## Background
Beginners want a small camera drone that goes in a jacket pocket and flies in a living room or a calm garden. Our retail customers ask for a foldable mini camera quadcopter at the low end of the market. The remote control is a separate project.

## Goals
- Folded, with its rotors on, it fits in 125 × 100 × 50 mm. It folds without tools and stays as set, open or folded.
- It hovers for 10 minutes on one charge, drawing 13 W at 3.7 V.
- Near the end of a charge it still lifts 1.2 times its own weight.
- It sends live 720p video to a phone. The view can be set anywhere from level to straight down.
- It senses a wall ahead and on either side at 0.5 m, and holds its place indoors.
- The pilot can tell nose from tail in the air.
- The owner can change the battery by hand and a broken blade with a small screwdriver.

## Constraints
- Volume: 200,000 a year.
- Take-off mass: at most 120 g.
- Ex-works cost: at most 15 US dollars with battery, without remote.
- Hard landings: ten times its weight on one foot.
- Use in dry air only.
- Charging: from the 5 V micro USB B lead in the box, within 90 minutes.
- The maker is a consumer electronics firm with its own assembly lines and toolroom. Its regular suppliers cover circuit assembly, stamping, die casting, machining, plastics, rubber, foam, cold-formed and turned metal parts, and catalogue motors, sensors and cells.

**Design reasoning**

## What ten minutes of hover demands

I budget 105 g at take-off and size hover for 106 g, or 26.5 g (0.26 N) a rotor. At 13 W, ten minutes takes 2.2 Wh. A 600 mAh pouch cell holds just 0.6 × 3.7 = 2.2 Wh: it would be empty after ten minutes, and the craft could drop on someone. I take a cell 3 mm longer, with 650 mAh or 2.4 Wh, which weighs 17.3 g. The pack has no room for much more, so hover power decides the layout.

The flight controller lands the craft by itself once a tenth of the charge is left, which it tells from the cell's voltage, corrected for the current. At 3.5 A these 65 mAh last 67 s, but a cell at 3.5 V has to give about 3.9 A: 60 s, just what 30 m at 0.5 m/s take. That leaves nothing for an error in the reading, so the height limit must come down before release. By its barometer the controller lets the craft climb no higher than 30 m above its take-off. The pilot can still steer meanwhile, but not climb.

The other load cases are:
- full lift on a fresh cell, about 0.45 N a rotor
- a hard landing, 10 × 105 g = 10.3 N on one foot
- a careless push of 10 N on a pod against its stop

## Large rotors, small motors

Ideal hover power falls as the rotor grows: T^1.5/√(2ρA) is 1.0 W at 94 mm and 1.7 W at 55 mm. I take 94 mm. It needs 1.9 mN m at 8,000 rpm.

The motor is a brushed coreless 8 × 16 mm type with 0.54 mN m/A, 0.37 Ω and 0.17 A idle current. Through 5:1 gearing at 85% it draws 1.9/5/0.85/0.54 + 0.17 = 1.0 A, at 2.6 V. On a 3.7 V supply that averages 0.71 A from the cell. Four motors and 0.6 A of electronics make about 3.5 A, or 13 W.

| Choice | Taken | Alternative | Why it loses |
|---|---|---|---|
| Drive | 94 mm rotor, 5:1 | 55 mm rotor, direct | About 17.5 W at the same motor efficiency, even without gear loss: 7.4 minutes |
| | | 94 mm rotor, direct | 1.9/0.54 + 0.17 = 3.7 A a motor, above the 2 A its plug bears |
| Motor type | Brushed, one transistor each | Brushless with four controllers | Cost aim |
| Motor position | Lying in the arm, crown wheel | Upright, spur wheel | Pod at least 23 mm high (can 16, shaft 5, two walls), not 12.7 |
| Folded arms | Two levels | One level | At least 2 × 11 mm wider: 110 mm against 100 |
| Camera tilt | By hand, with friction | Servo | Cost aim; the view can be set before take-off |

At the 2 A limit the motor gives (2 − 0.17) × 0.54 × 5 × 0.85 = 4.2 mN m at the rotor. Full throttle on a fresh cell needs 3.2.

## Two layers of arms in 50 mm

The front arms' tops lie at 37 mm and the rear ones' at 15.9. The front arms swing 103° rearward and the rear ones 118° forward. The folded rear blades then pass about 2.6 mm under the front arms, so an upright motor would push the layers apart. Both blades of each rotor turn in along their arm; at 42 mm from pivot to tip they stay within its length. The front legs pass the rear arms only when those are already folded, so the rear pair folds first.

Open, the rotors span about 253 × 219 mm, with 30 mm between front and rear discs.

## An arm that stays where it is put

Each arm turns on a hollow post with 0.15 mm play. An O-ring with a 1 mm cord in a 0.84 mm gap holds the ring up against the top shell and brakes it. A finger moulded on the top shell rides over a bump near each end of travel. The front finger, 1.3 thick and 12 long, bends 0.6: 1.5 × 2300 × 1.3 × 0.6/12² = 19 MPa, which ABS bears. Ribbed walls of the shells are the hard stops. Those of the open front arms are estimated to yield at 20 N on the pod, twice the careless push; the others have yet to be worked out. The hinge needs no separate spring or pin.

## Gear and shaft in a 12.7 mm pod

A 9-tooth pinion drives a 45-tooth crown wheel, module 0.3. At 4.2 mN m the tooth force is 4.2/7.2 = 0.58 N. The 2 mm shaft runs in two oiled sintered bushes, centred 8 mm apart. At 10,600 rpm the shaft slides in them at 1.1 m/s, with less than 1 N of thrust, so plain bushes will do and cost less than ball bearings. Lift and tooth force both push the wheel up against the upper bush. An end play of 0.2 mm under the shaft's collar takes up the scatter of the parts.

The lower bush sits in the arm's cover, so a pilot ring on the cover lines it up with the upper one. The front covers carry the landing legs; the tail stands on two feet of the belly.

## Materials and processes at 200,000 a year

This volume pays for steel moulds, and screw bosses, hinges, latch and springs then come with the mouldings. They ask for 1.1 mm walls, 1° draft (0.6° on ribs) and 3° where mould halves shut on each other.

| Pieces | Material | Process |
|---|---|---|
| Top shell, lower body, belly, arms, covers | ABS | Injection moulded; two slides for the lower body's camera lugs, one for each arm's hook window |
| Camera case, back and pivot caps; battery tray and lid | ABS | Injection moulded; two slides for the camera case's pivot holes |
| Nose lens, light strip | PC | Injection moulded, polished |
| Hubs, hub caps | ABS | Injection moulded |
| Blades, two hands | PP, which bends in a knock | Injection moulded, twisted parting |
| Pinions; crown wheels | PA6; acetal | Injection moulded |
| Rotor shafts | Stainless steel 304 | Headed, knurls rolled, journals ground |
| Four boards | FR4 | Etched and assembled |
| Barometer foam, cell pad | Foam | Die cut |
| Diode sleeve | EPDM | Cut from tube |

Motors, bushes, O-rings, cell, cameras, side sensors, antenna, connectors, switch and screws are bought.

## Power, sensing and leads

The battery slides out of the tail and latches under the deck that carries the flight board. Its connector has two 7 A blades a pole. The worst current is 4 × 2 + 0.6 = 8.6 A, or 4.3 A a blade.

The video board lies in the belly above a downward camera that helps to hold position. The nose board carries two blue lamps and the forward infrared pair. A black sleeve shuts the infrared diode in, so that the receiver sees only the echo. Each flank has a bought infrared sensor.

The motor leads run along the hollow arm and out through the top of its hinge ring. A slit lets them be laid in with the plug on. The front camera's flat cable has a loop for the tilt.

## Assembly and service

1. Build each arm: upper bush, shaft with crown wheel, hub, motor, cover, then blades and cap. The hub goes on while an anvil can still back the shaft.
2. Fit camera, side sensors, flight board, lens and nose board to the lower body, then screw on the belly with its video board.
3. Set O-rings and arms on their posts, plug in the leads, lower the top shell and drive six screws from below.
4. Slide in the battery.

Two screws free both blades of a rotor.

## Check against the brief

| Target | Verdict |
|---|---|
| Folded 125 × 100 × 50 mm | Met: 109 × 88 × 45, blades turned in |
| Stays open and folded | To be tested; estimated 0.6 to 0.8 N on the pod frees an arm |
| 13 W, 10 minutes | Missed by estimate; 0.585 Ah/3.5 A = 10.0 minutes before the landing starts, but with 0.08 Ω in cell and wiring hover draws about 3.7 A: 9.5 minutes |
| 1.2 times weight near the end of charge | To be tested; estimated 34 g a rotor at 3.5 V, 136/106 = 1.28 |
| 720p video | To be tested; the camera is rated for it |
| View level to straight down | Range met: 90° between stops; that friction holds every angle is to be tested |
| Walls at 0.5 m | To be tested; side sensors are rated 0.6 m, the forward pair is unproven |
| Holds its place; nose visible | To be tested |
| Battery and blade changes | Blades met: two screws. The hand latch bends 0.85 mm: 1.5 × 2300 × 2.1 × 0.85/14.4² = 30 MPa; its life is to be tested, and a thinner tongue would ease it |
| 120 g | To be tested; the budget is 105 g |
| 15 dollars | Not costed; brushed motors, plain bushes and hand tilt serve it |
| 10.3 N on one foot | Not shown; 10.3 N × 65 mm = 0.67 N m at a front hinge, for which post, arm root and leg must be worked out, then tested |
| Dry use | Met; no seals are fitted |
| Charge within 90 minutes | To be tested; 0.65 Ah/0.55 A = 71 minutes plus the final taper |

Weak spots, still open:
- Hover falls about half a minute short of the ten minutes, and with an aged or cold cell the craft lands sooner still. It needs less hover power or a larger cell in a longer pack; the folded length leaves 16 mm.
- The detents are light: a bump twice as high would bend the front finger to about 37 MPa, close to the yield of ABS. If arms slip, the fingers must be wider.
- The arms fold in one order only, which the leaflet must show.
- At rest the crown wheel settles lightly onto its pinion. If starts jam or wear the teeth, the end play must shrink.

design.py (build123d, millimetres) builds the pieces and their assembly, and ends with product, the parts list, where each made piece names the folder of its shop programs. Its other words: bodies: what moves as one, the first standing still; joins: how the copies of a body hold; joints: a tree, each at 0 in the pose drawn; after: joints that move first; holds_by: the pair that keeps a setting, or hand, or load; stops: copies that meet at the end of a range; couples: gears, screws, belts and cables; followers: pushed along until they touch; cables: drawn only; order: each copy with the way it comes from, and how far; show: about six seconds of the product at work; comes_out: pulls right out; limbs: a latch, tab or flap that bends as part of its piece; yearly: how many are made in a year; spec: the ratings, loads, sizes and flows of such a product; drives: what moves each axis; balances: it walks, flies, swims or balances. Part 1 of 3:

FILE: design.py
"""Folding camera quadcopter with geared brushed drives. The nose points to -y, and +x is the aircraft's left."""

import functools
import math

from build123d import *


UP, DOWN, AFT, AHEAD = [0, 0, 1], [0, 0, -1], [0, 1, 0], [0, -1, 0]

# ---- mouldings and screws
DRAFT, FINE_DRAFT, SHUT_OFF = 1, 0.6, 3  # the last where the mould's halves shut on each other
WALL, RIB = 1.1, 1
CORNER_R, ROOT_R = WALL / 2, 0.3  # inside corners between walls, and the roots of ribs and bosses
CRUSH, CRUSH_RIB, SHAFT_PRESS = 0.09, 0.7, 0.02  # how far the ribs of a pressed seat stand into it, and their width; interference on a shaft, before its knurl
GLUE = 0.08  # play of glued seats
SMALL_SCREW, SMALL_PILOT, SMALL_CLEAR, SMALL_HEAD_ROOM, SMALL_BOSS = 1.2, 0.95, 1.35, 2.5, 3
BIG_SCREW, BIG_PILOT, BIG_CLEAR, BIG_HEAD_ROOM, BIG_BOSS = 1.4, 1.1, 1.6, 3.2, 3.3
SCREW_SEAT, PILOT_DEPTH = 1, 4.6  # plastic under a screw's head; the blind holes of the shell screws
SPIGOT_SEAT, SPIGOT_H, SPIGOT_PLAY, SPIGOT_TAPER = 3.1, 0.8, 0.2, 3  # each boss of a shell stands in the post that it is screwed to; two plays take up 0.15 of scatter in their pitch

# ---- body: the heights of its seams, and the places where these step down
HEAD_SEAM, BODY_SEAM, REAR_SEAM, FLOOR = 35.5, 24.5, 14.8, 5
EAVE_Y, EAVE_Z, HEAD_STEP_Y, REAR_STEP_Y, STEP_LEAN = (-26.5, -22.8), 37.2, -10.5, 8, 2  # the folded front arms pass under the eaves
FLANK = 17.3  # half width of the rear body
NOSE_Y, NOSE_R, CHIN_LEAN = -65.5, 44, 8
# y; half width of the top channel and of its banks; heights of its crown, its edge and the shoulder; half width; underside of cheek and chin
HEAD_ROWS = [(-68, 7.3, 12.2, 39.5, 39.4, 41.1, 19.4, 30.6, 33.8),
             (-57, 8.6, 11.4, 41.1, 40.9, 42.2, 22.9, 26.9, 30.0),
             (-46, 9.6, 11.3, 42.3, 41.9, 42.9, 25.2, 24.0, 25.4),
             (-35, 10.1, 11.5, 43.0, 42.5, 43.3, 26.4, 22.8, 22.8),
             (-24, 10.4, 11.7, 43.3, 42.6, 43.4, 26.8, 22.5, 22.5),
             (-13, 10.5, 11.8, 43.2, 42.4, 43.3, 26.9, 22.5, 22.5),
             (-2, 10.6, 11.8, 42.8, 42.0, 43.0, 27.0, 22.5, 22.5),
             (9, 10.6, 11.8, 42.1, 41.4, 42.5, 27.0, 22.5, 22.5),
             (20, 10.5, 11.8, 40.9, 40.3, 41.5, 27.0, 22.5, 22.5),
             (31, 10.2, 11.8, 38.7, 38.3, 39.6, 27.0, 22.5, 22.5),
             (42, 9.8, 11.8, 35.8, 35.6, 37.2, 27.0, 22.5, 22.5)]
CHEEK_X = 15  # lowest line of each cheek
TAIL_Y = 35.3
TOP_PLAN = [(31, -74), (31, -24), (FLANK + 0.15, -11.8), (FLANK + 0.15, 26), (13.2, 34.4), (0, TAIL_Y)]
CHIN_PLAN = [(31, -74), (31, -33.5), (FLANK + 0.15, -24.5), (FLANK + 0.15, -4)]
KNUCKLE_PLAN = [(12.5, 10.4), (28.2, 16.6), (26.8, 27.2), (21.2, 32), (12.5, 34.2)]
KNUCKLE_TOP, LUG_RISE = [(FLANK, 26.3), (28, 24.4)], 6  # x and z of its sloping roof; the angle at which its underside rises
KNUCKLE_BLEND = 2  # from its roof into the flank
NOTCH_X, NOTCH_L, NOTCH_PITCH, NOTCH_Y, NOTCH_FLOORS = 14.3, 3.2, 8.4, -1.6, (40.7, 40.3, 39.7)
BUTTON_Y, BUTTON_D, BUTTON_SLOT, BUTTON_NECK, BUTTON_ROOT_Y = -13.6, 7.2, 0.8, 3.2, -6.4
BUTTON_DISH, BUTTON_STEM, STEM_GAP, SWITCH_Y = 5, 2.2, 0.25, -15.4  # stem and switch
STRIP_Y = 5.1
STRIP_PLAN = [(0, -8.9), (3.3, -7.3), (1.8, -5.6), (1.8, 5.6), (3.3, 7.3), (0, 8.9)]
STRIP_BASE, STRIP_SLOPE, STRIP_PEG_X, STRIP_PEG = 39.7, 3.7, 4, 1.5  # flange and pegs
LENS_RECESS, LENS_T, LENS_Z = 0.4, 1.5, 36.5
GATE_PAD = (19.3, -57.3, 35.5)  # takes the lens's gate
NOSE_POST, LENS_RIB_Y = (16.5, -53.8), NOSE_Y + LENS_RECESS + LENS_T + 1.1
BELLY_FLOOR_X, BELLY_FRONT_Y, BELLY_RIM_Y = 15.6, -38.8, -42.6
BELLY_BOSS, BELLY_BOSS_Z, BOSS_CORE_D, BOSS_CORE_Z = (11.8, -35), 12, 1.7, 20  # its root is cored from above
FOOT, FOOT_D, FOOT_TAPER = (6, 28.5), 6.4, 9
VENT_W, VENT_PITCH, VENT_Y, VENT_L = 1.3, 2.7, 7, 22
EYE_Y, EYE_X = -9.6, 12.4  # side infrared sensors behind the flank windows
EYE_FRAME_W, EYE_FRAME_X = 1, FLANK + 0.3  # the raised frame round each window
EYE_SIZE, EYE_TUBE, EYE_TUBE_L, EYE_PITCH = (3.4, 6, 5.2), 2.5, 0.9, 2.8
DECK_X, DECK_END_Y, GUSSET_Y = 16.05, 33.3, (-22, -19, -16)  # the deck ends 0.7 short of the tail, which leaves room for its gate's stub
SEAM_LIP_H, SEAM_LIP_Y = 1.3, [(-4, 7.5), (-30, -16)]  # lips of the lower body inside the flanks of top shell and belly

# ---- arms: origin on the rotor axis in the arm's top face, the arm runs toward -x
FRONT_PIVOT, FRONT_TOP, FRONT_ANGLE, FRONT_L, FRONT_FOLD = (19.5, -34.5), 37, -26.3, 65, 103
REAR_PIVOT, REAR_TOP, REAR_ANGLE, REAR_L, REAR_FOLD = (21.3, 21.5), 15.9, 26, 63.5, -118
CRANK_L, CRANK_ANGLE = 12, 85  # the rear arm's root runs aft before it turns outward
ARM_W, ARM_SEAM, ARM_H, NECK_DROP, RAMP = 11, -8, 10.4, 1.6, 2.5
FRONT_STEP_X, FRONT_STEP_SKEW, REAR_STEP_X = -48.8, 23, -47.5
POD_R, POD_H, DOME_R, DOME_H = 9.6, 10.7, 8.5, 2
BAND_R, BAND_X, BAND_TOP, BAND_NOTCH, BAND_NOTCH_H = 9, 1.7, -4.5, 4.6, 2
GUARD_RIB_D, GUARD_RIB_R, GUARD_RIB_ANGLE, GUARD_RIB_TOP = 3.6, 8.4, 35, -0.8
HAUNCH_X, HAUNCH_W, HAUNCH_CORNER = -9, 12.4, 0.6
EAR, EAR_D, EAR_BOSS, EAR_BOSS_TOP = (-10.8, 5.9), 4.6, 3, -2.6  # wide enough for a wall round the screw's head
ARM_VENT_D, ARM_VENT_X, ARM_VENT_PITCH = 2.2, -16.6, (4.6, 4.4)
ARM_SCREW_X, COVER_END_X, TONGUE_END_X, NECK_WALL, NECK_X = -40, -50, -57.5, 1.8, -43
LEG_TOP, LEG_TIP = (2.7, 6.6, 11.5), (1.3, 3.6, 6.4)  # middle, thickness and width; it leans in no further than its draft allows
LEG_TWIST = -30  # its flat section is turned against the arm
LEG_FLUTE, LEG_POCKET_Z = 3.8, -20  # it is cored by a flute in its back and by a pocket beside the bush's seat
POD_LIP_R, POD_LIP_TOP = (7.4, POD_R - WALL - 0.06), -4.8  # the cover's pilot ring inside the pod
HOOK_W, HOOK_BARB, HOOK_Z = 3.6, 0.4, BAND_TOP - BAND_NOTCH_H + 0.08  # the cover's hook behind the band's notch
RING_R, HINGE_POST, HINGE_PLAY, HINGE_HUB, STOP_RIB = 5.9, 5.2, 0.15, 7.4, 1.4
RING_SOLID_END, KEEL_L = 330, 7.3  # the ring is solid from its slit to this angle from the root; a keel ties its hub to the neck
HINGE_GLAND = 0.84  # for a greased O-ring 5 x 1, stretched on the post, which holds the arm up against the top shell and brakes it
LEAD_SLOT, LEAD_SLIT, LEAD_SLOT_R, LEAD_SLOT_W = 90, 102, 4.25, 1.1  # angles from the root of the leads' slot, and of the slit through which they are laid in
TRACK_R, BUMP_L, BUMP_LAND, BUMP_FLANK, BUMP_LEAD = 5.25, 1.8, 0.5, 62, 10.5  # detent: two bumps rise from a track in the ring to its full radius
TOOTH_TIP_R, TOOTH_FLANK, FINGER_R, FINGER_DIP = TRACK_R + 0.05, 40, RING_R + 0.1, 6.2  # the top shell's finger and its tooth
FRONT_FINGER, REAR_FINGER = (210, 1.3, 7, 6.8), (227, 1.9, 5.2, 3.2)  # bearing from the pivot, thickness, inner and outer width
FINGER_L, FINGER_SWING = {True: 12, False: 16.2}, {True: 3.4, False: 2.5}  # free length of the front and rear fingers, and how far a bump bends them
FINGER_TAPER, FINGER_TAPER_L = 6, 6  # the rear finger narrows toward its tip, which a bump drags toward the belly's walls

# ---- drive
MOTOR_D, MOTOR_L, MOTOR_SHAFT, MOTOR_SHAFT_L, MOTOR_NOSE = 8, 16, 1, 5, 2.5  # coreless motor 816
MOTOR_KNURL, MOTOR_RIDGES = 1.1, 10
MOTOR_X, MOTOR_Z, SADDLE_X = -10, -5.2, (-14.3, -23.8)
MODULE, PRESSURE_ANGLE, PINION_TEETH, CROWN_TEETH, PINION_SHIFT, BACKLASH = 0.3, 20, 9, 45, 0.35, 0.1
PINION_TIP_R, PINION_ROOT_R, PINION_L, PINION_X = 1.7, 1.05, 3.2, -9
CROWN_IN, CROWN_OUT, CROWN_TIP, CROWN_ROOT, CROWN_BACK, CROWN_WEB, CROWN_HUB = 6.7, 7.7, 1.2, 1.85, -2.3, 0.8, 4.2
SHAFT_D, SHAFT_TOP, SHAFT_END, COLLAR_D, COLLAR_T = 2, 6.1, -9.3, 3, 0.8
CROWN_SEAT, HUB_SEAT = 2.2, 1.8  # the shaft steps down, so that the hub's knurl passes wheel and bush
BUSH_D, BUSH_L, UPPER_BUSH_Z, LOWER_BUSH_Z, OIL_FILM, END_PLAY = 4, 2, -1.6, WALL - POD_H, 0.04, 0.2  # the play under the collar takes up the scatter of arm, cover, wheel and bushes
RATIO = CROWN_TEETH / PINION_TEETH
CROWN_TOP, COLLAR_Z = UPPER_BUSH_Z - OIL_FILM, LOWER_BUSH_Z + BUSH_L + END_PLAY  # as in flight: lift and teeth push the wheel up

# ---- rotor
HUB_Z, HUB_PLATE_Z, HUB_SEAT_Z, HUB_TOP, HUB_CAP_T, HUB_W, HUB_BOSS = 2.3, 2.8, 3.8, 5.4, 1, 5, 4.2
HUB_RING_D, HUB_RING_H = 4.2, 0.3  # round the shaft's end, on the cap
BLADE_PIVOT, BLADE_POST, BLADE_EYE_T, BLADE_EDGE, BLADE_WALL, BLADE_CAMBER = 5, 2.8, 1.5, 0.3, 0.75, 0.05
BLADE_Z = (HUB_SEAT_Z + HUB_TOP) / 2
# distance from the pivot, leading edge, trailing edge, pitch, thickness, and the rise that keeps the trailing edge 2.2 over the arm
BLADE_ROWS = [(1.2, 2.1, -2.1, 0, 1.4, 0), (4.5, 2.6, -2.9, 7, 1.4, 0.1), (8.5, 3.9, -5.2, 19, 1.3, 0.6), (14, 5.4, -7.8, 22, 1.2, 1.3), (20, 5.4, -7.8, 21, 1.1, 1.5),
              (27, 4.7, -6.6, 19, 1, 1.5), (33, 3.7, -5.3, 17, 0.9, 1.5), (38.5, 2.3, -4, 16, 0.85, 1.5), (42, 0.2, -2.8, 15, 0.8, 1.5)]
# the aerofoil ahead of its tail: share of the way from the leading edge, and how far it has swollen there from the thinnest wall that fills to its full thickness
AEROFOIL, BLADE_TAIL = [(0, 0), (0.07, 0), (0.18, 0.7), (0.35, 1), (0.6, 0.8), (0.82, 0.42), (1, 0)], 0.9

# ---- camera: origin on the tilt axis
TILT_Y, TILT_Z, TILT_RANGE = -48.3, 15.5, 90
CAM_W, CAM_H, CAM_FRONT, CAM_BACK, CAM_CORNER, CAM_LID = 17.4, 11.6, 8, 3.4, 1.8, 1.1
CAM_PANEL, CAM_RECESS, CAM_LENS, CAM_MODULE, CAM_MODULE_L = (12.4, 7.8), 0.6, 6.8, 8.4, 5
CAM_SCREWS, CAM_PAD_X = [(6.5, 3.4), (-6.5, -3.4)], 5.6  # each screw's boss fills a corner of the case
CAM_RIB_X, CAM_RIB_L, CAM_RIB_PLAY = 3.2, 3, 0.08  # four ribs keep the module square in its case
LUG_R, LUG_X, LUG_T, LUG_NECK = 4.6, 8.95, 3, (-0.6, 7)  # its neck leans back to this place
STEM_D, STEM_FLAT, STEM_END_X, ORING_CORD, ORING_BORE, ORING_X = 3, 1.1, 6.2, 1, 4.6, 10.5
TOOTH_X, TOOTH_R, TOOTH_ANGLE = 11.1, 3.3, 36
CAP_X, CAP_FLANGE, CAP_FLANGE_T, CAP_D, CAP_END_X = 12.15, 7.6, 1, 6.4, 15.3
DOWN_CAM_Y, DOWN_CAM, DOWN_CAM_H, DOWN_LENS = -22, 8, 3.4, 4.2

# ---- battery
PACK_W, PACK_Y0, PACK_Y1, PACK_Z0, PACK_SEAM, PACK_Z1, PACK_CORNER = 27.8, -5.4, 43.6, 7.55, 20.1, 24.35, 2
BAY_X, RAIL_X, GUIDE_Y, GUARD_Y = PACK_W / 2 + 0.2, 10.6, (-2, 5), (19.4, 30.6)
RUNNER_X, RUNNER_H = RAIL_X + RIB / 2 + 0.15, 1.1  # two runners astride the rails guide the pack, and stop it at the mouth if it is upside down
GRIP_Y, GRIP_H = (36.4, 38.6, 40.8), 0.7  # ribs for finger and thumb
CELL_SIZE, PAD_SIZE, PAD_Y = (25, 43, 8), (23, 21, 1.5), 8.5  # pouch cell 802543, and the foam between it and the charge board
LATCH_W, LATCH_T, LATCH_ROOT_Y, LATCH_END_Y, BARB_Y, BARB_H, BARB_PLAY, LATCH_SWING = 9, 2.1, 17, 41.5, 31.4, 1, 0.2, 4.6
THUMB_L, THUMB_H = 5.4, 2.6
BEVEL_Y, BEVEL_SLOPE = 37, 28  # from here back the top corners of the lid fall away beside the thumb pad
LID_VENT, LID_VENT_L = (1.6, 11.2), 5.4  # over the charger and its lamp
PIN_PITCH, PIN_SIDE, SOCKET_L, HEADER_Y = 2.54, 0.64, 8.5, -8.4  # battery blade connector, 2.54 mm pitch
CONTACT_H, CONTACT_L, SOCKET_H, FUNNEL = 2, 6, 3, 0.7
PIN_Z, SOCKET_PIN_Y = PACK_SEAM + SOCKET_H / 2, PACK_Y0 + SOCKET_L + 1.55
USB_Y, USB_W, USB_H = 10.5, 8.4, 3.1  # micro USB B socket

# ---- boards: outlines in the aircraft's x and y
FLIGHT_BOARD, FLIGHT_Z, FLIGHT_T, FLIGHT_HOLES = (13.2, -28.5, 30), 28.5, 1.0, [(10.6, -25.8), (10.6, 27.3)]
MOTOR_PLUGS, NOSE_PLUG, VIDEO_PLUG, EYE_PLUG = [(9.4, -19.1), (9.4, 19)], (-4, -25.3), (4.4, -25.3), (0, -19.9)
SOCKET_TURN = 1.1  # how far the pins of a JST PH socket move when its housing is turned round in its place
BAROMETER, FOAM_SIZE, FOAM_CORNER = (-8.8, 2), (5, 5, 3), 1
CORE_D, MOTOR_CORE_D, PLUG_H = 0.6, 0.8, 4.5  # insulated cores, and the height of a signal plug
SWITCH_SIZE, SWITCH_H, SWITCH_KEY, SWITCH_TRAVEL = (4.2, 3.2, 1.9), 2.5, (2.7, 2.2), 0.2  # tactile switch SKRP
VIDEO_PLAN, VIDEO_Z, THIN_BOARD, VIDEO_HOLE = [(8.9, -38), (8.9, -31.6), (14.2, -31.6), (14.2, -7)], 10.4, 0.8, (11.7, -9.5)
FLAT_PLUG, LINK_PLUG, DOWN_PLUG, FLAT_PLUG_H = (0, -32.6), (11, -26.5), (-11, -26), 5.9
WIFI_MODULE, ANTENNA, ANTENNA_SIZE = (0, -17.6), (12.5, -21.8), (3.4, 18, 0.3)
NOSE_BOARD, NOSE_BOARD_Y, NOSE_BOARD_Z, LAMP_X, NOSE_RIB_X = (34, 7), -57.1, 35.5, 14.2, 7.2
BEAM_X, SLEEVE_D, SLEEVE_WALL, SLEEVE_L, SLEEVE_MITRE = 10.5, 5, 1, 4.7, 14.5  # the black sleeve is 0.35 longer than the way from the infrared diode's board to the lens
CHARGE_BOARD, CHARGE_HOLES, CELL_PADS = (12.6, -4.2, 18), [(9.9, 0.4), (-9.9, 15.2)], [(-7.3, -2.5), (-10.7, -2.5)]
THERMISTOR_PADS = [(7.2, -2.7), (9.2, -2.7)]


# ---------------------------------------------------------------- features that many pieces share
def polar(r, angle, about=(0, 0)):
    return about[0] + r * math.cos(math.radians(angle)), about[1] + r * math.sin(math.radians(angle))


def tan(angle):
    return math.tan(math.radians(angle))


def pair(*points):
    """The points on the left, each with its image on the right."""
    return [(side * x, y) for x, y in points for side in (1, -1)]


def poly(points, inset=0):
    outline = Wire.make_polygon([(x, y, 0) for x, y in points])
    return Face(outline.offset_2d(-inset, kind=Kind.INTERSECTION) if inset else outline)


def whole(half, inset=0):
    """A symmetric outline from its left half."""
    return poly([*half, *[(-x, y) for x, y in reversed(half) if x]], inset)


def twins(points):
    return [poly([(side * x, y) for x, y in points]) for side in (1, -1)]


def corners(x0, y0, x1, y1):
    return [(x0, y0), (x1, y0), (x1, y1), (x0, y1)]


def rect(x0, y0, x1, y1, radius=0):
    face = poly(corners(x0, y0, x1, y1))
    return face.fillet_2d(radius, face.vertices()) if radius else face


def flatted(d, flat):
    """A circle with a flat toward +y."""
    with BuildSketch() as key:
        Circle(d / 2)
        add(rect(-d, flat, d, d), mode=Mode.SUBTRACT)
    return key.sketch


def slab(outlines, z0, z1, taper=DRAFT, mode=Mode.ADD, on=Plane.XY):
    """Extrudes outlines from z0 to z1 on the part being built; they narrow toward z1 by the taper."""
    way, solids = on.z_dir * math.copysign(1, z1 - z0), []
    for face in outlines if isinstance(outlines, list) else outlines.faces():
        with BuildPart() as one:
            extrude(on.offset(z0).from_local_coords(face), abs(z1 - z0), dir=way)
            if taper:
                draft([f for f in one.faces() if abs(f.normal_at().dot(way)) < 0.5], Plane(on.offset(z0).origin, z_dir=way), taper)
        solids += one.solids()
    add(solids, mode=mode)


def pegs(spots, d, z0, z1, taper=FINE_DRAFT, mode=Mode.ADD, on=Plane.XY):
    """Round bosses, d across at z0, that narrow toward z1."""
    planes = [Plane(on.from_local_coords((x, y, z0)), z_dir=on.z_dir * math.copysign(1, z1 - z0)) for x, y in spots]
    high, base = abs(z1 - z0), (Align.CENTER, Align.CENTER, Align.MIN)
    with Locations(*planes):
        if taper:
            Cone(d / 2, d / 2 - high * tan(taper), high, align=base, mode=mode)
        else:
            Cylinder(d / 2, high, align=base, mode=mode)


def holes(spots, d, z0, z1, taper=0, on=Plane.XY):
    pegs(spots, d, z0, z1, taper, Mode.SUBTRACT, on)


def lead_in(spots, d, z, way, size=0.3, on=Plane.XY):
    """A chamfer at the mouth of holes that start at z and run up (1) or down (-1)."""
    holes(spots, d + 2 * size, z, z + way * (size + 0.1), 45, on)


def bush_seat(z0, z1):
    """The room for a bush from its mouth at z0 to z1: a lead-in, and six ribs that the bush crushes."""
    with BuildPart() as seat:
        pegs([(0, 0)], BUSH_D, z0, z1, 0)
        holes([polar(BUSH_D / 2 - CRUSH + CRUSH_RIB / 2, 30 + 60 * k) for k in range(6)], CRUSH_RIB, z0, z1)
        pegs([(0, 0)], BUSH_D + 0.5, z0, z0 + math.copysign(0.4, z1 - z0), 45)
    return seat.part


def screw_wells(spots, z_seat, z_out, clear, head_room):
    """A clearance hole through the seat under z_seat, and room for head and driver down to z_out."""
    holes(spots, clear, z_seat + 0.5, z_seat - SCREW_SEAT - 0.1)
    holes(spots, head_room, z_seat - SCREW_SEAT, z_out, -FINE_DRAFT)


def spigots(spots, z):
    """Adds a spigot under each boss that ends at z."""
    pegs(spots, SPIGOT_SEAT - SPIGOT_PLAY, z, z - SPIGOT_H, SPIGOT_TAPER)


def spigot_seats(spots, z, z_out):
    """Cuts a seat with a lead-in into each post that ends at z, and the well of its screw down to z_out."""
    holes(spots, SPIGOT_SEAT, z, z - SPIGOT_H, SPIGOT_TAPER)
    holes(spots, SPIGOT_SEAT + 0.5, z, z - 0.35, 45)
    screw_wells(spots, z - SPIGOT_H, z_out, BIG_CLEAR, BIG_HEAD_ROOM)


def sector(radius, start, end, about=(0, 0)):
    rim = Edge.make_three_point_arc(*[polar(radius, a, about) for a in (start, (start + end) / 2, end)])
    return Face(Wire([Edge.make_line(about, rim @ 0), rim, Edge.make_line(rim @ 1, about)]))


def round_top(spots, d, z0, z1, taper, edge):
    """Round ribs that rise from z0, with an edge radius on top."""
    with BuildPart() as ribs:
        pegs(spots, d, z0, z1, taper)
        fillet(ribs.edges().group_by(Axis.Z)[-1], edge)
    add(ribs.part)


def wall_edges(room, way):
    """The edges in which the upright walls of a room meet its ceiling (1) or its floor (-1)."""
    ends = {edge for face in room.faces() if way * face.normal_at().Z > 0.3 for edge in face.edges()}
    return ShapeList(edge for face in room.faces() if abs(face.normal_at().Z) < 0.25 for edge in face.edges() if edge in ends)


def rooted(outlines, z0, z1, taper):
    """Adds ribs that stand on the level z0 and end at z1, with a fillet at their roots."""
    way = math.copysign(1, z1 - z0)
    with BuildPart() as ribs:
        slab(rect(-40, -70, 40, 40), z0, z0 - way, 0)
        slab(outlines, z0, z1, taper)
        fillet([edge for edge in ribs.edges(Select.LAST) if abs(edge.center().Z - z0) < 0.01], ROOT_R)
        split(bisect_by=Plane((0, 0, z0), z_dir=(0, 0, way)))
    add(ribs.part)


def nose(lean, z0, z1):
    """Cuts the nose of the part being built to its arc; the face leans back from z0 toward z1."""
    with BuildPart() as waste:
        slab(rect(-35, -80, 35, -52), z0, z1, 0)
        holes([(0, NOSE_Y + NOSE_R)], 2 * NOSE_R, z0, z1, lean)
    add(waste.part, mode=Mode.SUBTRACT)


# ---------------------------------------------------------------- the skin of the body
@functools.cache
def roof(inset):
    """The back: a crowned channel between two round shoulders."""
    sections, low = [], HEAD_SEAM - 0.6
    for y, channel, bank, crown, edge, shoulder, half, _, _ in HEAD_ROWS:
        crown, edge, shoulder, half = crown - inset, edge - inset, shoulder - inset, half - inset
        channel, bank = channel + inset / 3, bank + inset / 3
        edges = [Edge.make_three_point_arc((-channel, y, edge), (0, y, crown), (channel, y, edge)), Edge.make_line((-half - 2, y, 10), (half + 2, y, 10))]
        for s in (1, -1):
            edges += [Edge.make_line((s * channel, y, edge), (s * bank, y, shoulder)),
                      Edge.make_bezier((s * bank, y, shoulder), (s * (0.4 * bank + 0.6 * half), y, shoulder - 0.1), (s * (half - 0.3), y, 0.4 * low + 0.6 * shoulder), (s * half, y, low)),
                      Edge.make_line((s * half, y, low), (s * (half + 2), y, 10))]
        sections.append(Wire(edges))
    return Solid.make_loft(sections)


@functools.cache
def chin(inset):
    """The underside of the head: two cheeks, with an arch over the camera between them."""
    sections, high = [], HEAD_SEAM + 0.6
    for y, *_, half, cheek, arch in HEAD_ROWS[:7]:
        half, cheek, arch = half - inset, cheek + inset, arch + inset
        edges = [Edge.make_line((-half - 1, y, 46), (half + 1, y, 46))]
        for s in (1, -1):
            edges += [Edge.make_bezier((0, y, arch), (s * 7, y, arch), (s * 9, y, cheek), (s * CHEEK_X, y, cheek)),
                      Edge.make_bezier((s * CHEEK_X, y, cheek), (s * (0.4 * CHEEK_X + 0.6 * half), y, cheek), (s * (half - 0.3), y, 0.35 * high + 0.65 * cheek), (s * half, y, high)),
                      Edge.make_line((s * half, y, high), (s * (half + 1), y, 46))]
        sections.append(Wire(edges))
    return Solid.make_loft(sections)


@functools.cache
def under_seam():
    """All that lies under the top shell's stepped rim."""
    with BuildPart() as below:
        slab(poly([(-120, -40), (-120, HEAD_SEAM), (EAVE_Y[0], HEAD_SEAM), (EAVE_Y[1], EAVE_Z), (HEAD_STEP_Y, EAVE_Z), (HEAD_STEP_Y + STEP_LEAN, BODY_SEAM), (REAR_STEP_Y, BODY_SEAM),
                   (REAR_STEP_Y + STEP_LEAN, REAR_SEAM), (90, REAR_SEAM), (90, -40)]), -80, 80, 0, on=Plane.YZ)
    return below.part


@functools.cache
def top_form(inset):
    """The top shell as one solid, or the room inside it."""
    (x0, z0), (x1, z1) = KNUCKLE_TOP
    with BuildPart() as knuckles:
        slab(whole(KNUCKLE_PLAN, inset), REAR_SEAM - 1, 30)
        slab(whole([(x1 + 4, 0), *[(x, z0 + (x - x0) * (z1 - z0) / (x1 - x0) - inset) for x in (x1 + 4, 10)]]), -50, 0, 0, Mode.INTERSECT, Plane.XZ)
    with BuildPart() as form:
        add(roof(inset))
        slab(whole(TOP_PLAN, inset), REAR_SEAM - 1, 46, mode=Mode.INTERSECT)
        for k, floor in enumerate(NOTCH_FLOORS):  # three notches along each shoulder
            y = NOTCH_Y + k * NOTCH_PITCH
            slab(twins(corners(NOTCH_X - inset, y - NOTCH_L / 2 - inset, 19, y + NOTCH_L / 2 + inset)), floor - inset, 45, -10, Mode.SUBTRACT)
        add(knuckles.part)
        fillet([edge for edge in form.edges(Select.NEW) if edge.bounding_box().min.Z > z0 - inset - 0.3 and edge.length > 5], KNUCKLE_BLEND + inset)
    return form.part


@functools.cache
def chin_form(inset):
    """The head's lower half as one solid, or the room inside it."""
    with BuildPart() as form:
        add(chin(inset))
        slab(whole(CHIN_PLAN, inset), EAVE_Z + 1, BODY_SEAM + inset, mode=Mode.INTERSECT)
    return form.part


@functools.cache
def belly_form(inset):
    """The belly with its two hinge lugs as one solid, or the room inside it."""
    with BuildPart() as form:
        for z in (FLOOR + inset, BODY_SEAM + 1):
            rise = (z - FLOOR) / (BODY_SEAM - FLOOR)
            half, front = BELLY_FLOOR_X + rise * (FLANK - BELLY_FLOOR_X) - inset, BELLY_FRONT_Y + rise * (BELLY_RIM_Y - BELLY_FRONT_Y) + inset
            with BuildSketch(Plane.XY.offset(z)):
                add(rect(-half, front, half, 24))
        loft(ruled=True)
        slab(whole(KNUCKLE_PLAN, inset), REAR_SEAM + 1, FLOOR + inset, 4)
        slab(twins([(FLANK, FLOOR + inset), (FLANK, 0), (32, 0), (32, FLOOR + inset + (32 - FLANK) * tan(LUG_RISE))]), -40, 0, 0, Mode.SUBTRACT, Plane.XZ)
    return form.part


# ---------------------------------------------------------------- hinges
def hinge(front):
    """Pivot, the bearing of the open arm's root, its fold and the height of the arm's top face."""
    return (FRONT_PIVOT, FRONT_ANGLE, FRONT_FOLD, FRONT_TOP) if front else (REAR_PIVOT, CRANK_ANGLE, REAR_FOLD, REAR_TOP)


def hinge_slots(front, z_top):
    """The room in which each root swings; its two straight sides are the stops."""
    pivot, start, fold, top = hinge(front)
    first, last = sorted((start, start + fold))
    near = [polar(ARM_W / 2 + 0.03, angle, pivot) for angle in (first - 90, last + 90)]
    fan = [pivot, near[0], polar(22, first, near[0]), polar(26, (first + last) / 2, pivot), polar(22, last, near[1]), near[1]]
    with BuildPart() as slots:
        slab(twins(fan), top + ARM_SEAM - 0.2, z_top, -FINE_DRAFT)
        pegs(pair(pivot), 2 * (RING_R + 0.6), top + ARM_SEAM - 0.2, z_top, -FINE_DRAFT)
    return slots.part


def stop_ribs(front, z_top, z_floor):
    """A rib behind each stop, tied to the floor and to the outer wall."""
    pivot, start, fold, _ = hinge(front)
    first, last = sorted((start, start + fold))
    for along, across in ((first, first - 90), (last, last + 90)):
        near, far = (polar(ARM_W / 2 + offset, across, pivot) for offset in (-0.3, STOP_RIB))
        slab(twins([polar(reach, along, foot) for reach, foot in ((3, near), (20, near), (20, far), (3, far))]), z_top, z_floor, -FINE_DRAFT)


def hinge_posts(front, z_base):
    """A hollow post for each ring, with the collar that its O-ring lies on."""
    pivot, _, _, top = hinge(front)
    seat, end = top + ARM_SEAM - HINGE_GLAND, post_top(front)
    pegs(pair(pivot), HINGE_HUB + 0.4, z_base, seat)
    pegs(pair(pivot), HINGE_POST, seat, end - 0.3)
    pegs(pair(pivot), HINGE_POST - 2 * (end - 0.3 - seat) * tan(FINE_DRAFT), end - 0.3, end, 45)


def post_top(front):
    return hinge(front)[3] - NECK_DROP + 0.02


def shell_posts():
    """The places and heights at which the top shell is screwed down."""
    return [(pair(NOSE_POST), HEAD_SEAM), (pair(FRONT_PIVOT), post_top(True)), (pair(REAR_PIVOT), post_top(False))]


def finger(front, side):
    """The plane of a detent finger's tip: x points away from the pivot."""
    (x, y), _, _, top = hinge(front)
    bearing = (FRONT_FINGER if front else REAR_FINGER)[0]
    way = polar(1, bearing)
    return Plane((side * x, y, top - NECK_DROP - FINGER_DIP), x_dir=(side * way[0], way[1], 0), z_dir=(0, 0, 1))


def finger_outline(front):
    """A leaf with a tooth toward the ring."""
    _, thick, inner, outer = FRONT_FINGER if front else REAR_FINGER
    half = [(TOOTH_TIP_R, BUMP_LAND / 2), (FINGER_R, BUMP_LAND / 2 + (FINGER_R - TOOTH_TIP_R) / tan(TOOTH_FLANK)), (FINGER_R, inner / 2), (FINGER_R + thick, outer / 2)]
    return [*half, *[(r, -t) for r, t in reversed(half)]]


def finger_form(front, high):
    """A finger that rises so high from the plane of its tip."""
    _, thick, inner, outer = FRONT_FINGER if front else REAR_FINGER
    with BuildPart() as leaf:
        slab(poly(finger_outline(front)), 0.4, high, -FINE_DRAFT)
        slab(poly(finger_outline(front)), 0.4, 0, 35)  # lead-in
        if not front:
            for s in (1, -1):
                outward = Vector((inner - outer) / 2, s * thick).normalized()
                split(bisect_by=Plane((FINGER_R, s * inner / 2, FINGER_TAPER_L), z_dir=outward - Vector(UP) * tan(FINGER_TAPER)), keep=Keep.BOTTOM)
    return leaf.part


# ---------------------------------------------------------------- shells
def strip_outline(inset):
    return whole([(x, STRIP_Y + y) for x, y in STRIP_PLAN], inset)


def bay_mouth(mode):
    """The opening in the tail through which the battery slides."""
    low = REAR_SEAM - 2
    slab(whole([(BAY_X + (BODY_SEAM - low) * tan(SHUT_OFF), low), (BAY_X, BODY_SEAM)]), -60, -28, 0, mode, Plane.XZ)


def make_top_shell():
    with BuildPart() as inside:
        for front in (True, False):
            (x, y), z, top = hinge(front)[0], post_top(front), 43
            pegs(pair((x, y)), BIG_BOSS, z, top, -FINE_DRAFT)
            slab([*twins(corners(x - 3.2, y - RIB / 2, x + 3.2, y + RIB / 2)), *twins(corners(x - RIB / 2, y - 3.2, x + RIB / 2, y + 3.2))], z, top, -FINE_DRAFT)  # these hold the ring down
            for side in (1, -1):
                tip = finger(front, side)
                add(tip.location * finger_form(front, top - tip.origin.Z))
        pegs(pair(NOSE_POST), BIG_BOSS, HEAD_SEAM, 43, -FINE_DRAFT)
        slab(twins(corners(NOSE_RIB_X - RIB / 2, LENS_RIB_Y, NOSE_RIB_X + RIB / 2, NOSE_BOARD_Y + 2)), HEAD_SEAM, 43, -FINE_DRAFT)  # astride the nose board
        slab(rect(-9, NOSE_BOARD_Y - THIN_BOARD - 0.15, 9, NOSE_BOARD_Y + 0.15), HEAD_SEAM, NOSE_BOARD_Z + NOSE_BOARD[1] / 2 + 0.1, FINE_DRAFT, Mode.SUBTRACT)
        slab(twins(corners(6 - RIB / 2, FLIGHT_BOARD[2] + 1, 6 + RIB / 2, TAIL_Y)), BODY_SEAM + WALL, 41, -FINE_DRAFT)  # these hold the deck down
        pegs([(0, SWITCH_Y)], BUTTON_STEM, FLIGHT_Z + FLIGHT_T + SWITCH_H + STEM_GAP, 43, -FINE_DRAFT)
        pegs(pair((STRIP_PEG_X, STRIP_Y)), STRIP_PEG, STRIP_BASE - 0.3, 42, 0)
        pegs([BAROMETER], FOAM_SIZE[0] - 0.2, FLIGHT_Z + FLIGHT_T + FOAM_SIZE[2], 43, -FINE_DRAFT)  # the foam is taped to this tube, so its bare side lies on the barometer's port
        holes([BAROMETER], FOAM_SIZE[0] - 0.2 - 2 * RIB, FLIGHT_Z + FLIGHT_T + FOAM_SIZE[2], 43, FINE_DRAFT)
    with BuildPart() as room:
        add(top_form(WALL))
        corner = [edge for edge in wall_edges(room, 1) if edge.center().Y > EAVE_Y[0] and edge.length > 5]
        shoulders = [edge for edge in corner if edge.center().Z > HEAD_SEAM and abs(edge.center().X) > NOTCH_X - 0.5]
        knuckles = [edge for edge in corner if edge.center().Z < HEAD_SEAM and abs(edge.center().X) > FLANK]
        tail = [edge for edge in corner if abs(edge.center().X) < FLANK / 2]
        fillet([*shoulders, *knuckles, *tail], CORNER_R)
        add(inside.part, mode=Mode.SUBTRACT)
    with BuildSketch() as keyhole:
        for grow, mode in ((BUTTON_SLOT, Mode.ADD), (0, Mode.SUBTRACT)):
            with Locations((0, BUTTON_Y)):
                Circle(BUTTON_D / 2 + grow, mode=mode)
            add(rect(-BUTTON_NECK / 2 - grow, BUTTON_Y, BUTTON_NECK / 2 + grow, BUTTON_ROOT_Y), mode=mode)
    with BuildPart() as shell:
        add(top_form(0))
        nose(DRAFT, HEAD_SEAM - 1, 46)
        add(under_seam(), mode=Mode.SUBTRACT)
        add(room.part, mode=Mode.SUBTRACT)
        add(inside.part & under_seam())  # the fingers and rear bosses reach below the rim
        bay_mouth(Mode.SUBTRACT)
        slab(keyhole.sketch, 41, 45, 0, Mode.SUBTRACT)  # frees the power button
        holes([(0, BUTTON_Y)], BUTTON_DISH, 42.95, 44, -30)
        slab(strip_outline(0), 39.5, 45, 0, Mode.SUBTRACT)
        for spots, z in shell_posts():
            spigots(spots, z)
            holes(spots, BIG_PILOT, z - SPIGOT_H, z - SPIGOT_H + PILOT_DEPTH)
    return shell.part


def stop_sector(radius, slack):
    """The tooth of a pivot cap, or with slack its track, seen from the left."""
    start, end = 90 - TOOTH_ANGLE / 2 - bool(slack) * 0.4, 90 + TOOTH_ANGLE / 2 + slack + bool(slack) * 0.4
    return sector(radius, start, end)


def lug_bores(side, reach):
    """The stepped bore of a camera lug: journal, seat of the O-ring and track of the stop tooth."""
    axis = Plane.YZ.shift_origin((0, TILT_Y, TILT_Z))
    with BuildPart() as bore:
        pegs([(0, 0)], STEM_D + 0.15, side * (LUG_X - 0.6), side * reach, 0, on=axis)
        pegs([(0, 0)], ORING_BORE, side * (ORING_X - 0.6), side * reach, 0, on=axis)
        slab(stop_sector(TOOTH_R + 0.2, TILT_RANGE), side * (TOOTH_X - 0.1), side * reach, 0, on=axis)
    return bore.part


def lug_bar():
    """The outline of the camera lugs, right across the head."""
    with BuildPart() as bar:
        with BuildSketch(Plane.YZ):
            with Locations((TILT_Y, TILT_Z)):
                Circle(LUG_R)
                add(poly([(LUG_R - 0.02, 0.2), (LUG_R + 0.3, 16), (LUG_NECK[0] + 0.2, 16), LUG_NECK, polar(LUG_R - 0.02, 150)]))
        extrude(amount=14, both=True)
    return bar.part


def lug_windows():
    """The mould reaches the brow of each camera lug through these."""
    with BuildPart() as windows:
        slab(twins(corners(LUG_X - 0.1, TILT_Y - LUG_R - 0.1, LUG_X + LUG_T + 0.1, TILT_Y)), TILT_Z, 31, -SHUT_OFF)
        add(lug_bar(), mode=Mode.SUBTRACT)
    return windows.part


def make_lower_body():
    floor, backstop = BODY_SEAM + WALL, HEADER_Y - PIN_SIDE / 2 - 0.1
    with BuildPart() as inside:
        pegs(pair(NOSE_POST), HINGE_POST, HEAD_SEAM, 24, -FINE_DRAFT)
        slab(twins(corners(NOSE_RIB_X - RIB / 2, LENS_RIB_Y, NOSE_RIB_X + RIB / 2, NOSE_BOARD_Y + 2)), HEAD_SEAM, 24, -FINE_DRAFT)
        slab(rect(-9, NOSE_BOARD_Y - THIN_BOARD - 0.15, 9, NOSE_BOARD_Y + 0.15), 36, NOSE_BOARD_Z - NOSE_BOARD[1] / 2, DRAFT, Mode.SUBTRACT)
        stop_ribs(True, EAVE_Z + 1, 24)
        rooted([face for y in GUSSET_Y for face in twins(corners(FLIGHT_BOARD[0] + 0.3, y - WALL / 2 - 0.1, FLANK, y + WALL / 2 + 0.1))], floor, HEAD_SEAM, FINE_DRAFT)  # behind the folded arms
        # a sill ties each post to the stop of the open arm, and a strut ties that stop to the nose post; with the arm they yield at 20 N on the pod
        (x, y), (post_x, post_y) = FRONT_PIVOT, NOSE_POST
        slab(twins(corners(x + 1.6, y - 9, 28, y + 1.5)), FRONT_TOP + ARM_SEAM, 24, -FINE_DRAFT)
        slab(twins([(x + 1.8, y - 7.5), (x + 3.2, y - 8.1), (post_x + 1.3, post_y + 0.8), (post_x - 0.1, post_y + 1.4)]), HEAD_SEAM - 0.1, 24, -FINE_DRAFT)
        holes(pair(FRONT_PIVOT), HINGE_HUB + 0.6, FRONT_TOP + ARM_SEAM - HINGE_GLAND, FRONT_TOP, -FINE_DRAFT)
        pegs(pair(FRONT_PIVOT), HINGE_HUB + 0.6, 24, FRONT_TOP + ARM_SEAM - HINGE_GLAND, 0)
    with BuildPart() as room:
        add(chin_form(WALL))
        fillet([edge for edge in wall_edges(room, -1) if abs(edge.center().X) > CHEEK_X and edge.center().Y > FRONT_PIVOT[1]], CORNER_R)
        add(inside.part, mode=Mode.SUBTRACT)
    with BuildPart() as lugs:
        add(lug_bar())
        slab(twins(corners(LUG_X, TILT_Y - 2 * LUG_R, LUG_X + LUG_T, TILT_Y + 2 * LUG_R)), TILT_Z - LUG_R - 0.5, 32, -FINE_DRAFT, Mode.INTERSECT)
        add(chin_form(WALL / 2), mode=Mode.SUBTRACT)
    with BuildPart() as body:
        add(chin_form(0))
        nose(CHIN_LEAN, HEAD_SEAM + 0.5, 20)
        add(under_seam(), mode=Mode.INTERSECT)
        add(room.part, mode=Mode.SUBTRACT)
        add(hinge_slots(True, EAVE_Z + 1), mode=Mode.SUBTRACT)
        hinge_posts(True, FRONT_TOP + ARM_SEAM - 1.5)
        add(lug_windows(), mode=Mode.SUBTRACT)
        add(lugs.part)
        add([lug_bores(side, 14) for side in (1, -1)], mode=Mode.SUBTRACT)
        # the deck: roof of the battery bay and bed of the flight board
        slab(whole([(DECK_X, -12), (DECK_X, 12.5), (12.6, 13.5), (12.6, 24.5), (15.3, 25.5), (12, 32.8), (0, DECK_END_Y)]), BODY_SEAM, floor, 0)
        for (y0, y1), z0, z1 in ((SEAM_LIP_Y[0], floor, floor + SEAM_LIP_H), *[(span, BODY_SEAM, BODY_SEAM - SEAM_LIP_H) for span in SEAM_LIP_Y]):
            slab(twins(corners(DECK_X - 1.4, y0, DECK_X, y1)), z0, z1, 10)
        slab([rect(-9.2, -37.5, 9.2, -30.5, 1), rect(-5.6, backstop, 5.6, 2), rect(-9, 5, 9, 17, 1), rect(-9, -25, 9, SWITCH_Y - 2, 1),
              rect(-LATCH_W / 2, BARB_Y - 3.4, LATCH_W / 2, BARB_Y + BARB_PLAY)], BODY_SEAM - 1, floor + 0.5, 0, Mode.SUBTRACT)
        slab(rect(-6, SWITCH_Y - WALL / 2, 6, SWITCH_Y + WALL / 2), FLIGHT_Z - 0.1, floor - 0.2, -FINE_DRAFT)  # backs the board under the switch
        slab(rect(-5.6, backstop - 1.4, 5.6, backstop), BODY_SEAM, PIN_Z - 1, FINE_DRAFT)  # backs the header's legs against the battery
        pegs(pair(*FLIGHT_HOLES), BIG_BOSS, FLIGHT_Z, floor - 0.2, -DRAFT)
        fillet(body.edges(Select.NEW), ROOT_R)
        holes(pair(*FLIGHT_HOLES), BIG_PILOT, FLIGHT_Z, BODY_SEAM - 0.1)
        # under the deck: bosses for the belly, and a clip for each side sensor that also stops the battery
        pegs(pair(BELLY_BOSS), BIG_BOSS, BELLY_BOSS_Z, BODY_SEAM + 0.3, -DRAFT)
        fillet(body.edges(Select.NEW), CORNER_R)
        holes(pair(BELLY_BOSS), BOSS_CORE_D, floor, BOSS_CORE_Z, DRAFT)
        spigots(pair(BELLY_BOSS), BELLY_BOSS_Z)
        holes(pair(BELLY_BOSS), BIG_PILOT, BELLY_BOSS_Z - SPIGOT_H, BELLY_BOSS_Z - SPIGOT_H + PILOT_DEPTH)
        deep, wide, high = EYE_SIZE
        rooted(twins(corners(EYE_X - 1.2, EYE_Y - wide / 2 - 1.2, EYE_X + deep - 0.3, PACK_Y0 - 0.05)), BODY_SEAM, BODY_SEAM - high, FINE_DRAFT)
        slab(twins(corners(EYE_X, EYE_Y - wide / 2, 17, EYE_Y + wide / 2)), BODY_SEAM, BODY_SEAM - high - 1, -FINE_DRAFT, Mode.SUBTRACT)
        for spots, z in shell_posts()[:2]:
            spigot_seats(spots, z, 22)
    return body.part


def eye_window(inset):
    """The window of a side sensor, seen from the left."""
    top, sill = BODY_SEAM + 2, BODY_SEAM - EYE_SIZE[2] - 0.1
    return poly([(EYE_Y - 2.4, sill), (EYE_Y + 3.6, sill), (EYE_Y + 3.8, top), (EYE_Y - 4.2, top)], inset)


def belly_windows():
    """The windows, which are open to the rim."""
    top = BODY_SEAM + 2
    with BuildPart() as windows:
        slab(eye_window(0), -45, 45, 0, on=Plane.YZ)
        slab(whole([(6.6, 12.5), (6.9, top)]), 38.5, 60, 0, on=Plane.XZ)  # for the camera's flat cable
        slab(whole([(BAY_X, PACK_Z0 - 0.2), (BAY_X + 0.2, top)]), -60, -30, 0, on=Plane.XZ)  # for the battery
        slab(twins(corners(RUNNER_X - 0.1, PACK_Z0 - RUNNER_H - 0.2, RUNNER_X + WALL + 0.3, PACK_Z0)), -60, -30, 0, on=Plane.XZ)  # for its runners
    return windows.part


def eye_frames():
    """The raised frames round the side sensors' windows."""
    with BuildPart() as frames:
        slab(eye_window(-EYE_FRAME_W), -20, 20, 0, on=Plane.YZ)
        slab(rect(-EYE_FRAME_X, -20, EYE_FRAME_X, 0), BODY_SEAM, 16, SHUT_OFF, Mode.INTERSECT)
    return frames.part

def make_belly():
    floor = FLOOR + WALL
    with BuildPart() as inside:
        slab(twins(corners(RAIL_X - RIB / 2, PACK_Y0 - WALL / 2, RAIL_X + RIB / 2, 35)), PACK_Z0 - 0.05, FLOOR, -FINE_DRAFT)  # the battery's rails run into its stop ribs
        guides = [[(BAY_X, y - 0.7), (19, y - 0.7), (19, y + 0.9), (BAY_X + 0.7, y + 0.9), (BAY_X, y - 0.2)] for y in GUIDE_Y]  # each with a ramp toward the mouth
        slab([face for guide in guides for face in twins(guide)], BODY_SEAM - SEAM_LIP_H - 0.3, FLOOR, -FINE_DRAFT)
        rooted(twins(corners(RAIL_X - RIB / 2 - 0.1, PACK_Y0 - 0.25 - WALL, 19, PACK_Y0 - 0.05)), floor, 16, FINE_DRAFT)  # these take the battery in a knock
        stop_ribs(False, REAR_SEAM + 1, FLOOR)
        pegs(pair(BELLY_BOSS), HINGE_POST, BELLY_BOSS_Z, FLOOR, -FINE_DRAFT)
        slab(twins(corners(BELLY_BOSS[0], BELLY_BOSS[1] - 1.3, FLANK, BELLY_BOSS[1] + 1.3)), BELLY_BOSS_Z, FLOOR, -FINE_DRAFT)  # tie each boss to the walls
        slab(twins(corners(BELLY_BOSS[0] - 1.3, BELLY_RIM_Y, BELLY_BOSS[0] + 1.3, BELLY_BOSS[1])), BELLY_BOSS_Z, FLOOR, -FINE_DRAFT)
        pegs(pair(VIDEO_HOLE), BIG_BOSS, VIDEO_Z, FLOOR, -FINE_DRAFT)
        slab(twins(corners(7 - RIB / 2, -40, 7 + RIB / 2, -35)), VIDEO_Z, FLOOR, -FINE_DRAFT)  # under the video board's front edge
        frame = DOWN_CAM / 2 + WALL
        slab(rect(-frame, DOWN_CAM_Y - frame, frame, DOWN_CAM_Y + frame), floor + 2.4, FLOOR, 0)
        seat = (DOWN_CAM + 2 * GLUE) / 2
        slab(rect(-seat, DOWN_CAM_Y - seat, seat, DOWN_CAM_Y + seat), floor + 3, FLOOR - 1, 0, Mode.SUBTRACT)
    with BuildPart() as room:
        add(belly_form(WALL))
        fillet([edge for edge in room.edges() if edge.center().Y < BELLY_FRONT_Y and edge.bounding_box().size.Z > WALL], 1.5 * CORNER_R)
        fillet(wall_edges(room, -1), CORNER_R)
        add(inside.part, mode=Mode.SUBTRACT)
    with BuildPart() as belly:
        add([belly_form(0), eye_frames()])
        add(under_seam(), mode=Mode.INTERSECT)
        slab(rect(-30, -50, 30, 0), BODY_SEAM, 40, 0, Mode.SUBTRACT)
        add(room.part, mode=Mode.SUBTRACT)
        add(hinge_slots(False, REAR_SEAM + 1), mode=Mode.SUBTRACT)
        hinge_posts(False, floor - 0.2)
        add(belly_windows(), mode=Mode.SUBTRACT)
        # a wall on each side guides the battery and keeps the rear motor's leads out of its way
        (y0, y1), x = GUARD_Y, BAY_X + 0.05
        rooted(twins([(x - 0.2, y0 - 0.2), (x + 1.1, y0 - 0.2), (x + 1.1, y1 + 0.2), (x + 0.2, y1 + 0.2), (x - 0.2, y1 - 1.5)]), floor, BODY_SEAM - 0.7, FINE_DRAFT)
        # feet, vents and the downward camera's window
        pegs(pair(FOOT), FOOT_D, FLOOR, 0, FOOT_TAPER)
        holes(pair(FOOT), FOOT_D - 2 * WALL + 0.3, floor, WALL, FOOT_TAPER)
        with BuildSketch() as vents:
            with Locations((0, VENT_Y)), GridLocations(VENT_PITCH, 0, 7, 1):
                SlotOverall(VENT_L, VENT_W, rotation=90)
            with Locations(*pair((3 * VENT_PITCH + 0.4, DOWN_CAM_Y))), GridLocations(VENT_PITCH, 0, 2, 1):
                SlotOverall(14, VENT_W, rotation=90)
        slab(vents.sketch, FLOOR - 1, floor + 0.5, 0, Mode.SUBTRACT)
        holes([(0, DOWN_CAM_Y)], DOWN_LENS + 0.3, floor + 0.5, FLOOR - 1)
        holes(pair(VIDEO_HOLE), BIG_PILOT, VIDEO_Z, floor)
        spigot_seats(pair(BELLY_BOSS), BELLY_BOSS_Z, FLOOR - 1)
        spigot_seats(pair(REAR_PIVOT), post_top(False), FLOOR - 1)
    return belly.part


def lens_ball(depth):
    """The ball that the nose lens is a piece of, so far under its face."""
    return Solid.make_sphere(NOSE_R - LENS_RECESS - depth, Plane((0, NOSE_Y + NOSE_R, LENS_Z), x_dir=(0, 1, 0), z_dir=(0, 0, 1)))


def make_nose_lens():
    """It fills the mouth of the head, which narrows in front of it."""
    with BuildPart() as lens:
        slab(rect(-26, -67, 26, -54), 26, 44, 0)
        add(lens_ball(0), mode=Mode.INTERSECT)
        add(lens_ball(LENS_T), mode=Mode.SUBTRACT)
        add(roof(WALL + 0.05), mode=Mode.INTERSECT)
        add(chin(WALL + 0.05), mode=Mode.INTERSECT)
        pegs([(0, 0)], 1.8, 0, 2.3, -3, on=Plane(GATE_PAD, z_dir=(0, -1, 0)))
    return lens.part


def strip_base():
    return Plane((0, STRIP_Y, STRIP_BASE), x_dir=(1, 0, 0), z_dir=(0, tan(STRIP_SLOPE), 1))


def make_light_strip():
    with BuildPart() as flange:
        slab(rect(-STRIP_PEG_X - 2, STRIP_Y - 9.6, STRIP_PEG_X + 2, STRIP_Y + 9.6), 38, 44, 0)
        add(roof(WALL + 0.03), mode=Mode.INTERSECT)
    with BuildPart() as strip:
        slab(strip_outline(0.05), 38, 44, 0)
        add(roof(0), mode=Mode.INTERSECT)
        add(flange.part)
        split(bisect_by=strip_base(), keep=Keep.TOP)
        holes(pair((STRIP_PEG_X, STRIP_Y)), STRIP_PEG + GLUE, 38, 44)
    return strip.part


# ---------------------------------------------------------------- arms
def arm_root(front):
    """The pivot in the left arm's own coordinates, and the bearing of the root as it leaves the ring."""
    return ((-FRONT_L, 0), 0) if front else (polar(-CRANK_L, CRANK_ANGLE - REAR_ANGLE, (-REAR_L, 0)), CRANK_ANGLE - REAR_ANGLE)


def haunch(inset):
    """The step between arm and pod."""
    return rect(HAUNCH_X + inset, -HAUNCH_W / 2 + inset, 0, HAUNCH_W / 2 - inset, 0 if inset else HAUNCH_CORNER)


def arm_plan(front, inset):
    (pivot, bearing), half = arm_root(front), ARM_W / 2 - inset
    with BuildSketch() as plan:
        if front:
            add(rect(-FRONT_L, -half, 0, half))
        else:
            mitre = half * tan(bearing / 2)
            add(poly([(0, half), (-REAR_L - mitre, half), polar(half, bearing + 90, pivot), polar(half, bearing - 90, pivot), (-REAR_L + mitre, -half), (0, -half)]))
            fillet(plan.vertices().sort_by_distance((-REAR_L - mitre, half, 0))[0], 5 - inset)
            fillet(plan.vertices().sort_by_distance((-REAR_L + mitre, -half, 0))[0], 4 + inset)
        with Locations(pivot):
            Circle(RING_R - inset)
        add(haunch(inset))
    return plan.sketch


@functools.cache
def arm_form(front, inset):
    """The left arm as one solid, or the room inside it."""
    base, skew = ARM_SEAM - bool(inset) * 0.5, FRONT_STEP_SKEW if front else 0
    step = Plane((FRONT_STEP_X if front else REAR_STEP_X, 0, -inset), x_dir=(*polar(1, -skew), 0), z_dir=(*polar(1, -90 - skew), 0))
    with BuildPart() as form:
        with BuildSketch(Plane.XZ) as pod:
            rim, dome = POD_R - inset + ARM_SEAM * tan(DRAFT), DOME_R - inset
            add(poly([(0, base), (POD_R - inset, base), (rim, -inset), (dome, -inset), (dome - 0.25, DOME_H - inset), (0, DOME_H - inset)]))
            fillet(pod.vertices().sort_by_distance((dome, DOME_H, 0))[0], 1.9 - inset)
            if not inset:
                fillet(pod.vertices().sort_by_distance((rim, 0, 0))[0], 0.5)
        revolve()
        slab(arm_plan(front, inset), base, -inset)
        slab(poly([(RAMP, NECK_DROP), (-RAMP, -NECK_DROP), (-40, -NECK_DROP), (-40, NECK_DROP)]), -30, 30, 0, Mode.SUBTRACT, step)  # the root is lower than the arm
    return form.part


def motor_bed():
    """Cuts the motor's seat out of the ribs of the part being built."""
    holes([(0, MOTOR_Z)], MOTOR_D - 2 * CRUSH, MOTOR_X, MOTOR_X - MOTOR_L, on=Plane.YZ)


def ears():
    return [(EAR[0], EAR[1]), (EAR[0], -EAR[1])]


def ring_frame(front, angle):
    """A plane under the left arm's ring, with x so far round from the root."""
    pivot, bearing = arm_root(front)
    return Plane((*pivot, ARM_SEAM), x_dir=(*polar(1, bearing + angle), 0), z_dir=tuple(UP))


def detent_angles(front):
    """Where the finger's tooth stands on the ring, open and folded; the lesser angle from the root comes first."""
    _, start, fold, _ = hinge(front)
    opened = (FRONT_FINGER if front else REAR_FINGER)[0] - start
    return sorted((opened, opened - fold))


def detent_track(front, radius):
    """All that lies outside this radius where the tooth runs."""
    first, last = detent_angles(front)
    with BuildPart() as track:
        slab(sector(RING_R + 1, first - 12, last + 12), 0, -ARM_SEAM, -DRAFT, on=ring_frame(front, 0))
        holes([(0, 0)], 2 * radius, 0, -ARM_SEAM, FINE_DRAFT, ring_frame(front, 0))
    return track.part


def lead_slit(front):
    """It opens the leads' slot to the outside of the ring, so that they are laid in with their plug on."""
    with BuildPart() as slit:
        high = -ARM_SEAM - NECK_DROP
        slab(rect(HINGE_HUB / 2 + 0.1 + high * tan(SHUT_OFF), -LEAD_SLOT_W / 2, RING_R + 0.5, LEAD_SLOT_W / 2), high, 0, -SHUT_OFF, on=ring_frame(front, LEAD_SLIT))
    return slit.part


def hook_window():
    """The notch in the band, which goes on through the pod's wall."""
    with BuildPart() as window:
        slab(rect(-BAND_NOTCH / 2, BAND_TOP - BAND_NOTCH_H, BAND_NOTCH / 2, BAND_TOP + 0.1), POD_R, POD_R - WALL - 0.8, DRAFT, on=Plane.YZ)
        slab(rect(-BAND_NOTCH / 2, BAND_TOP - BAND_NOTCH_H, BAND_NOTCH / 2, BAND_TOP + 0.1), POD_R, 30, -DRAFT, on=Plane.YZ)
    return window.part
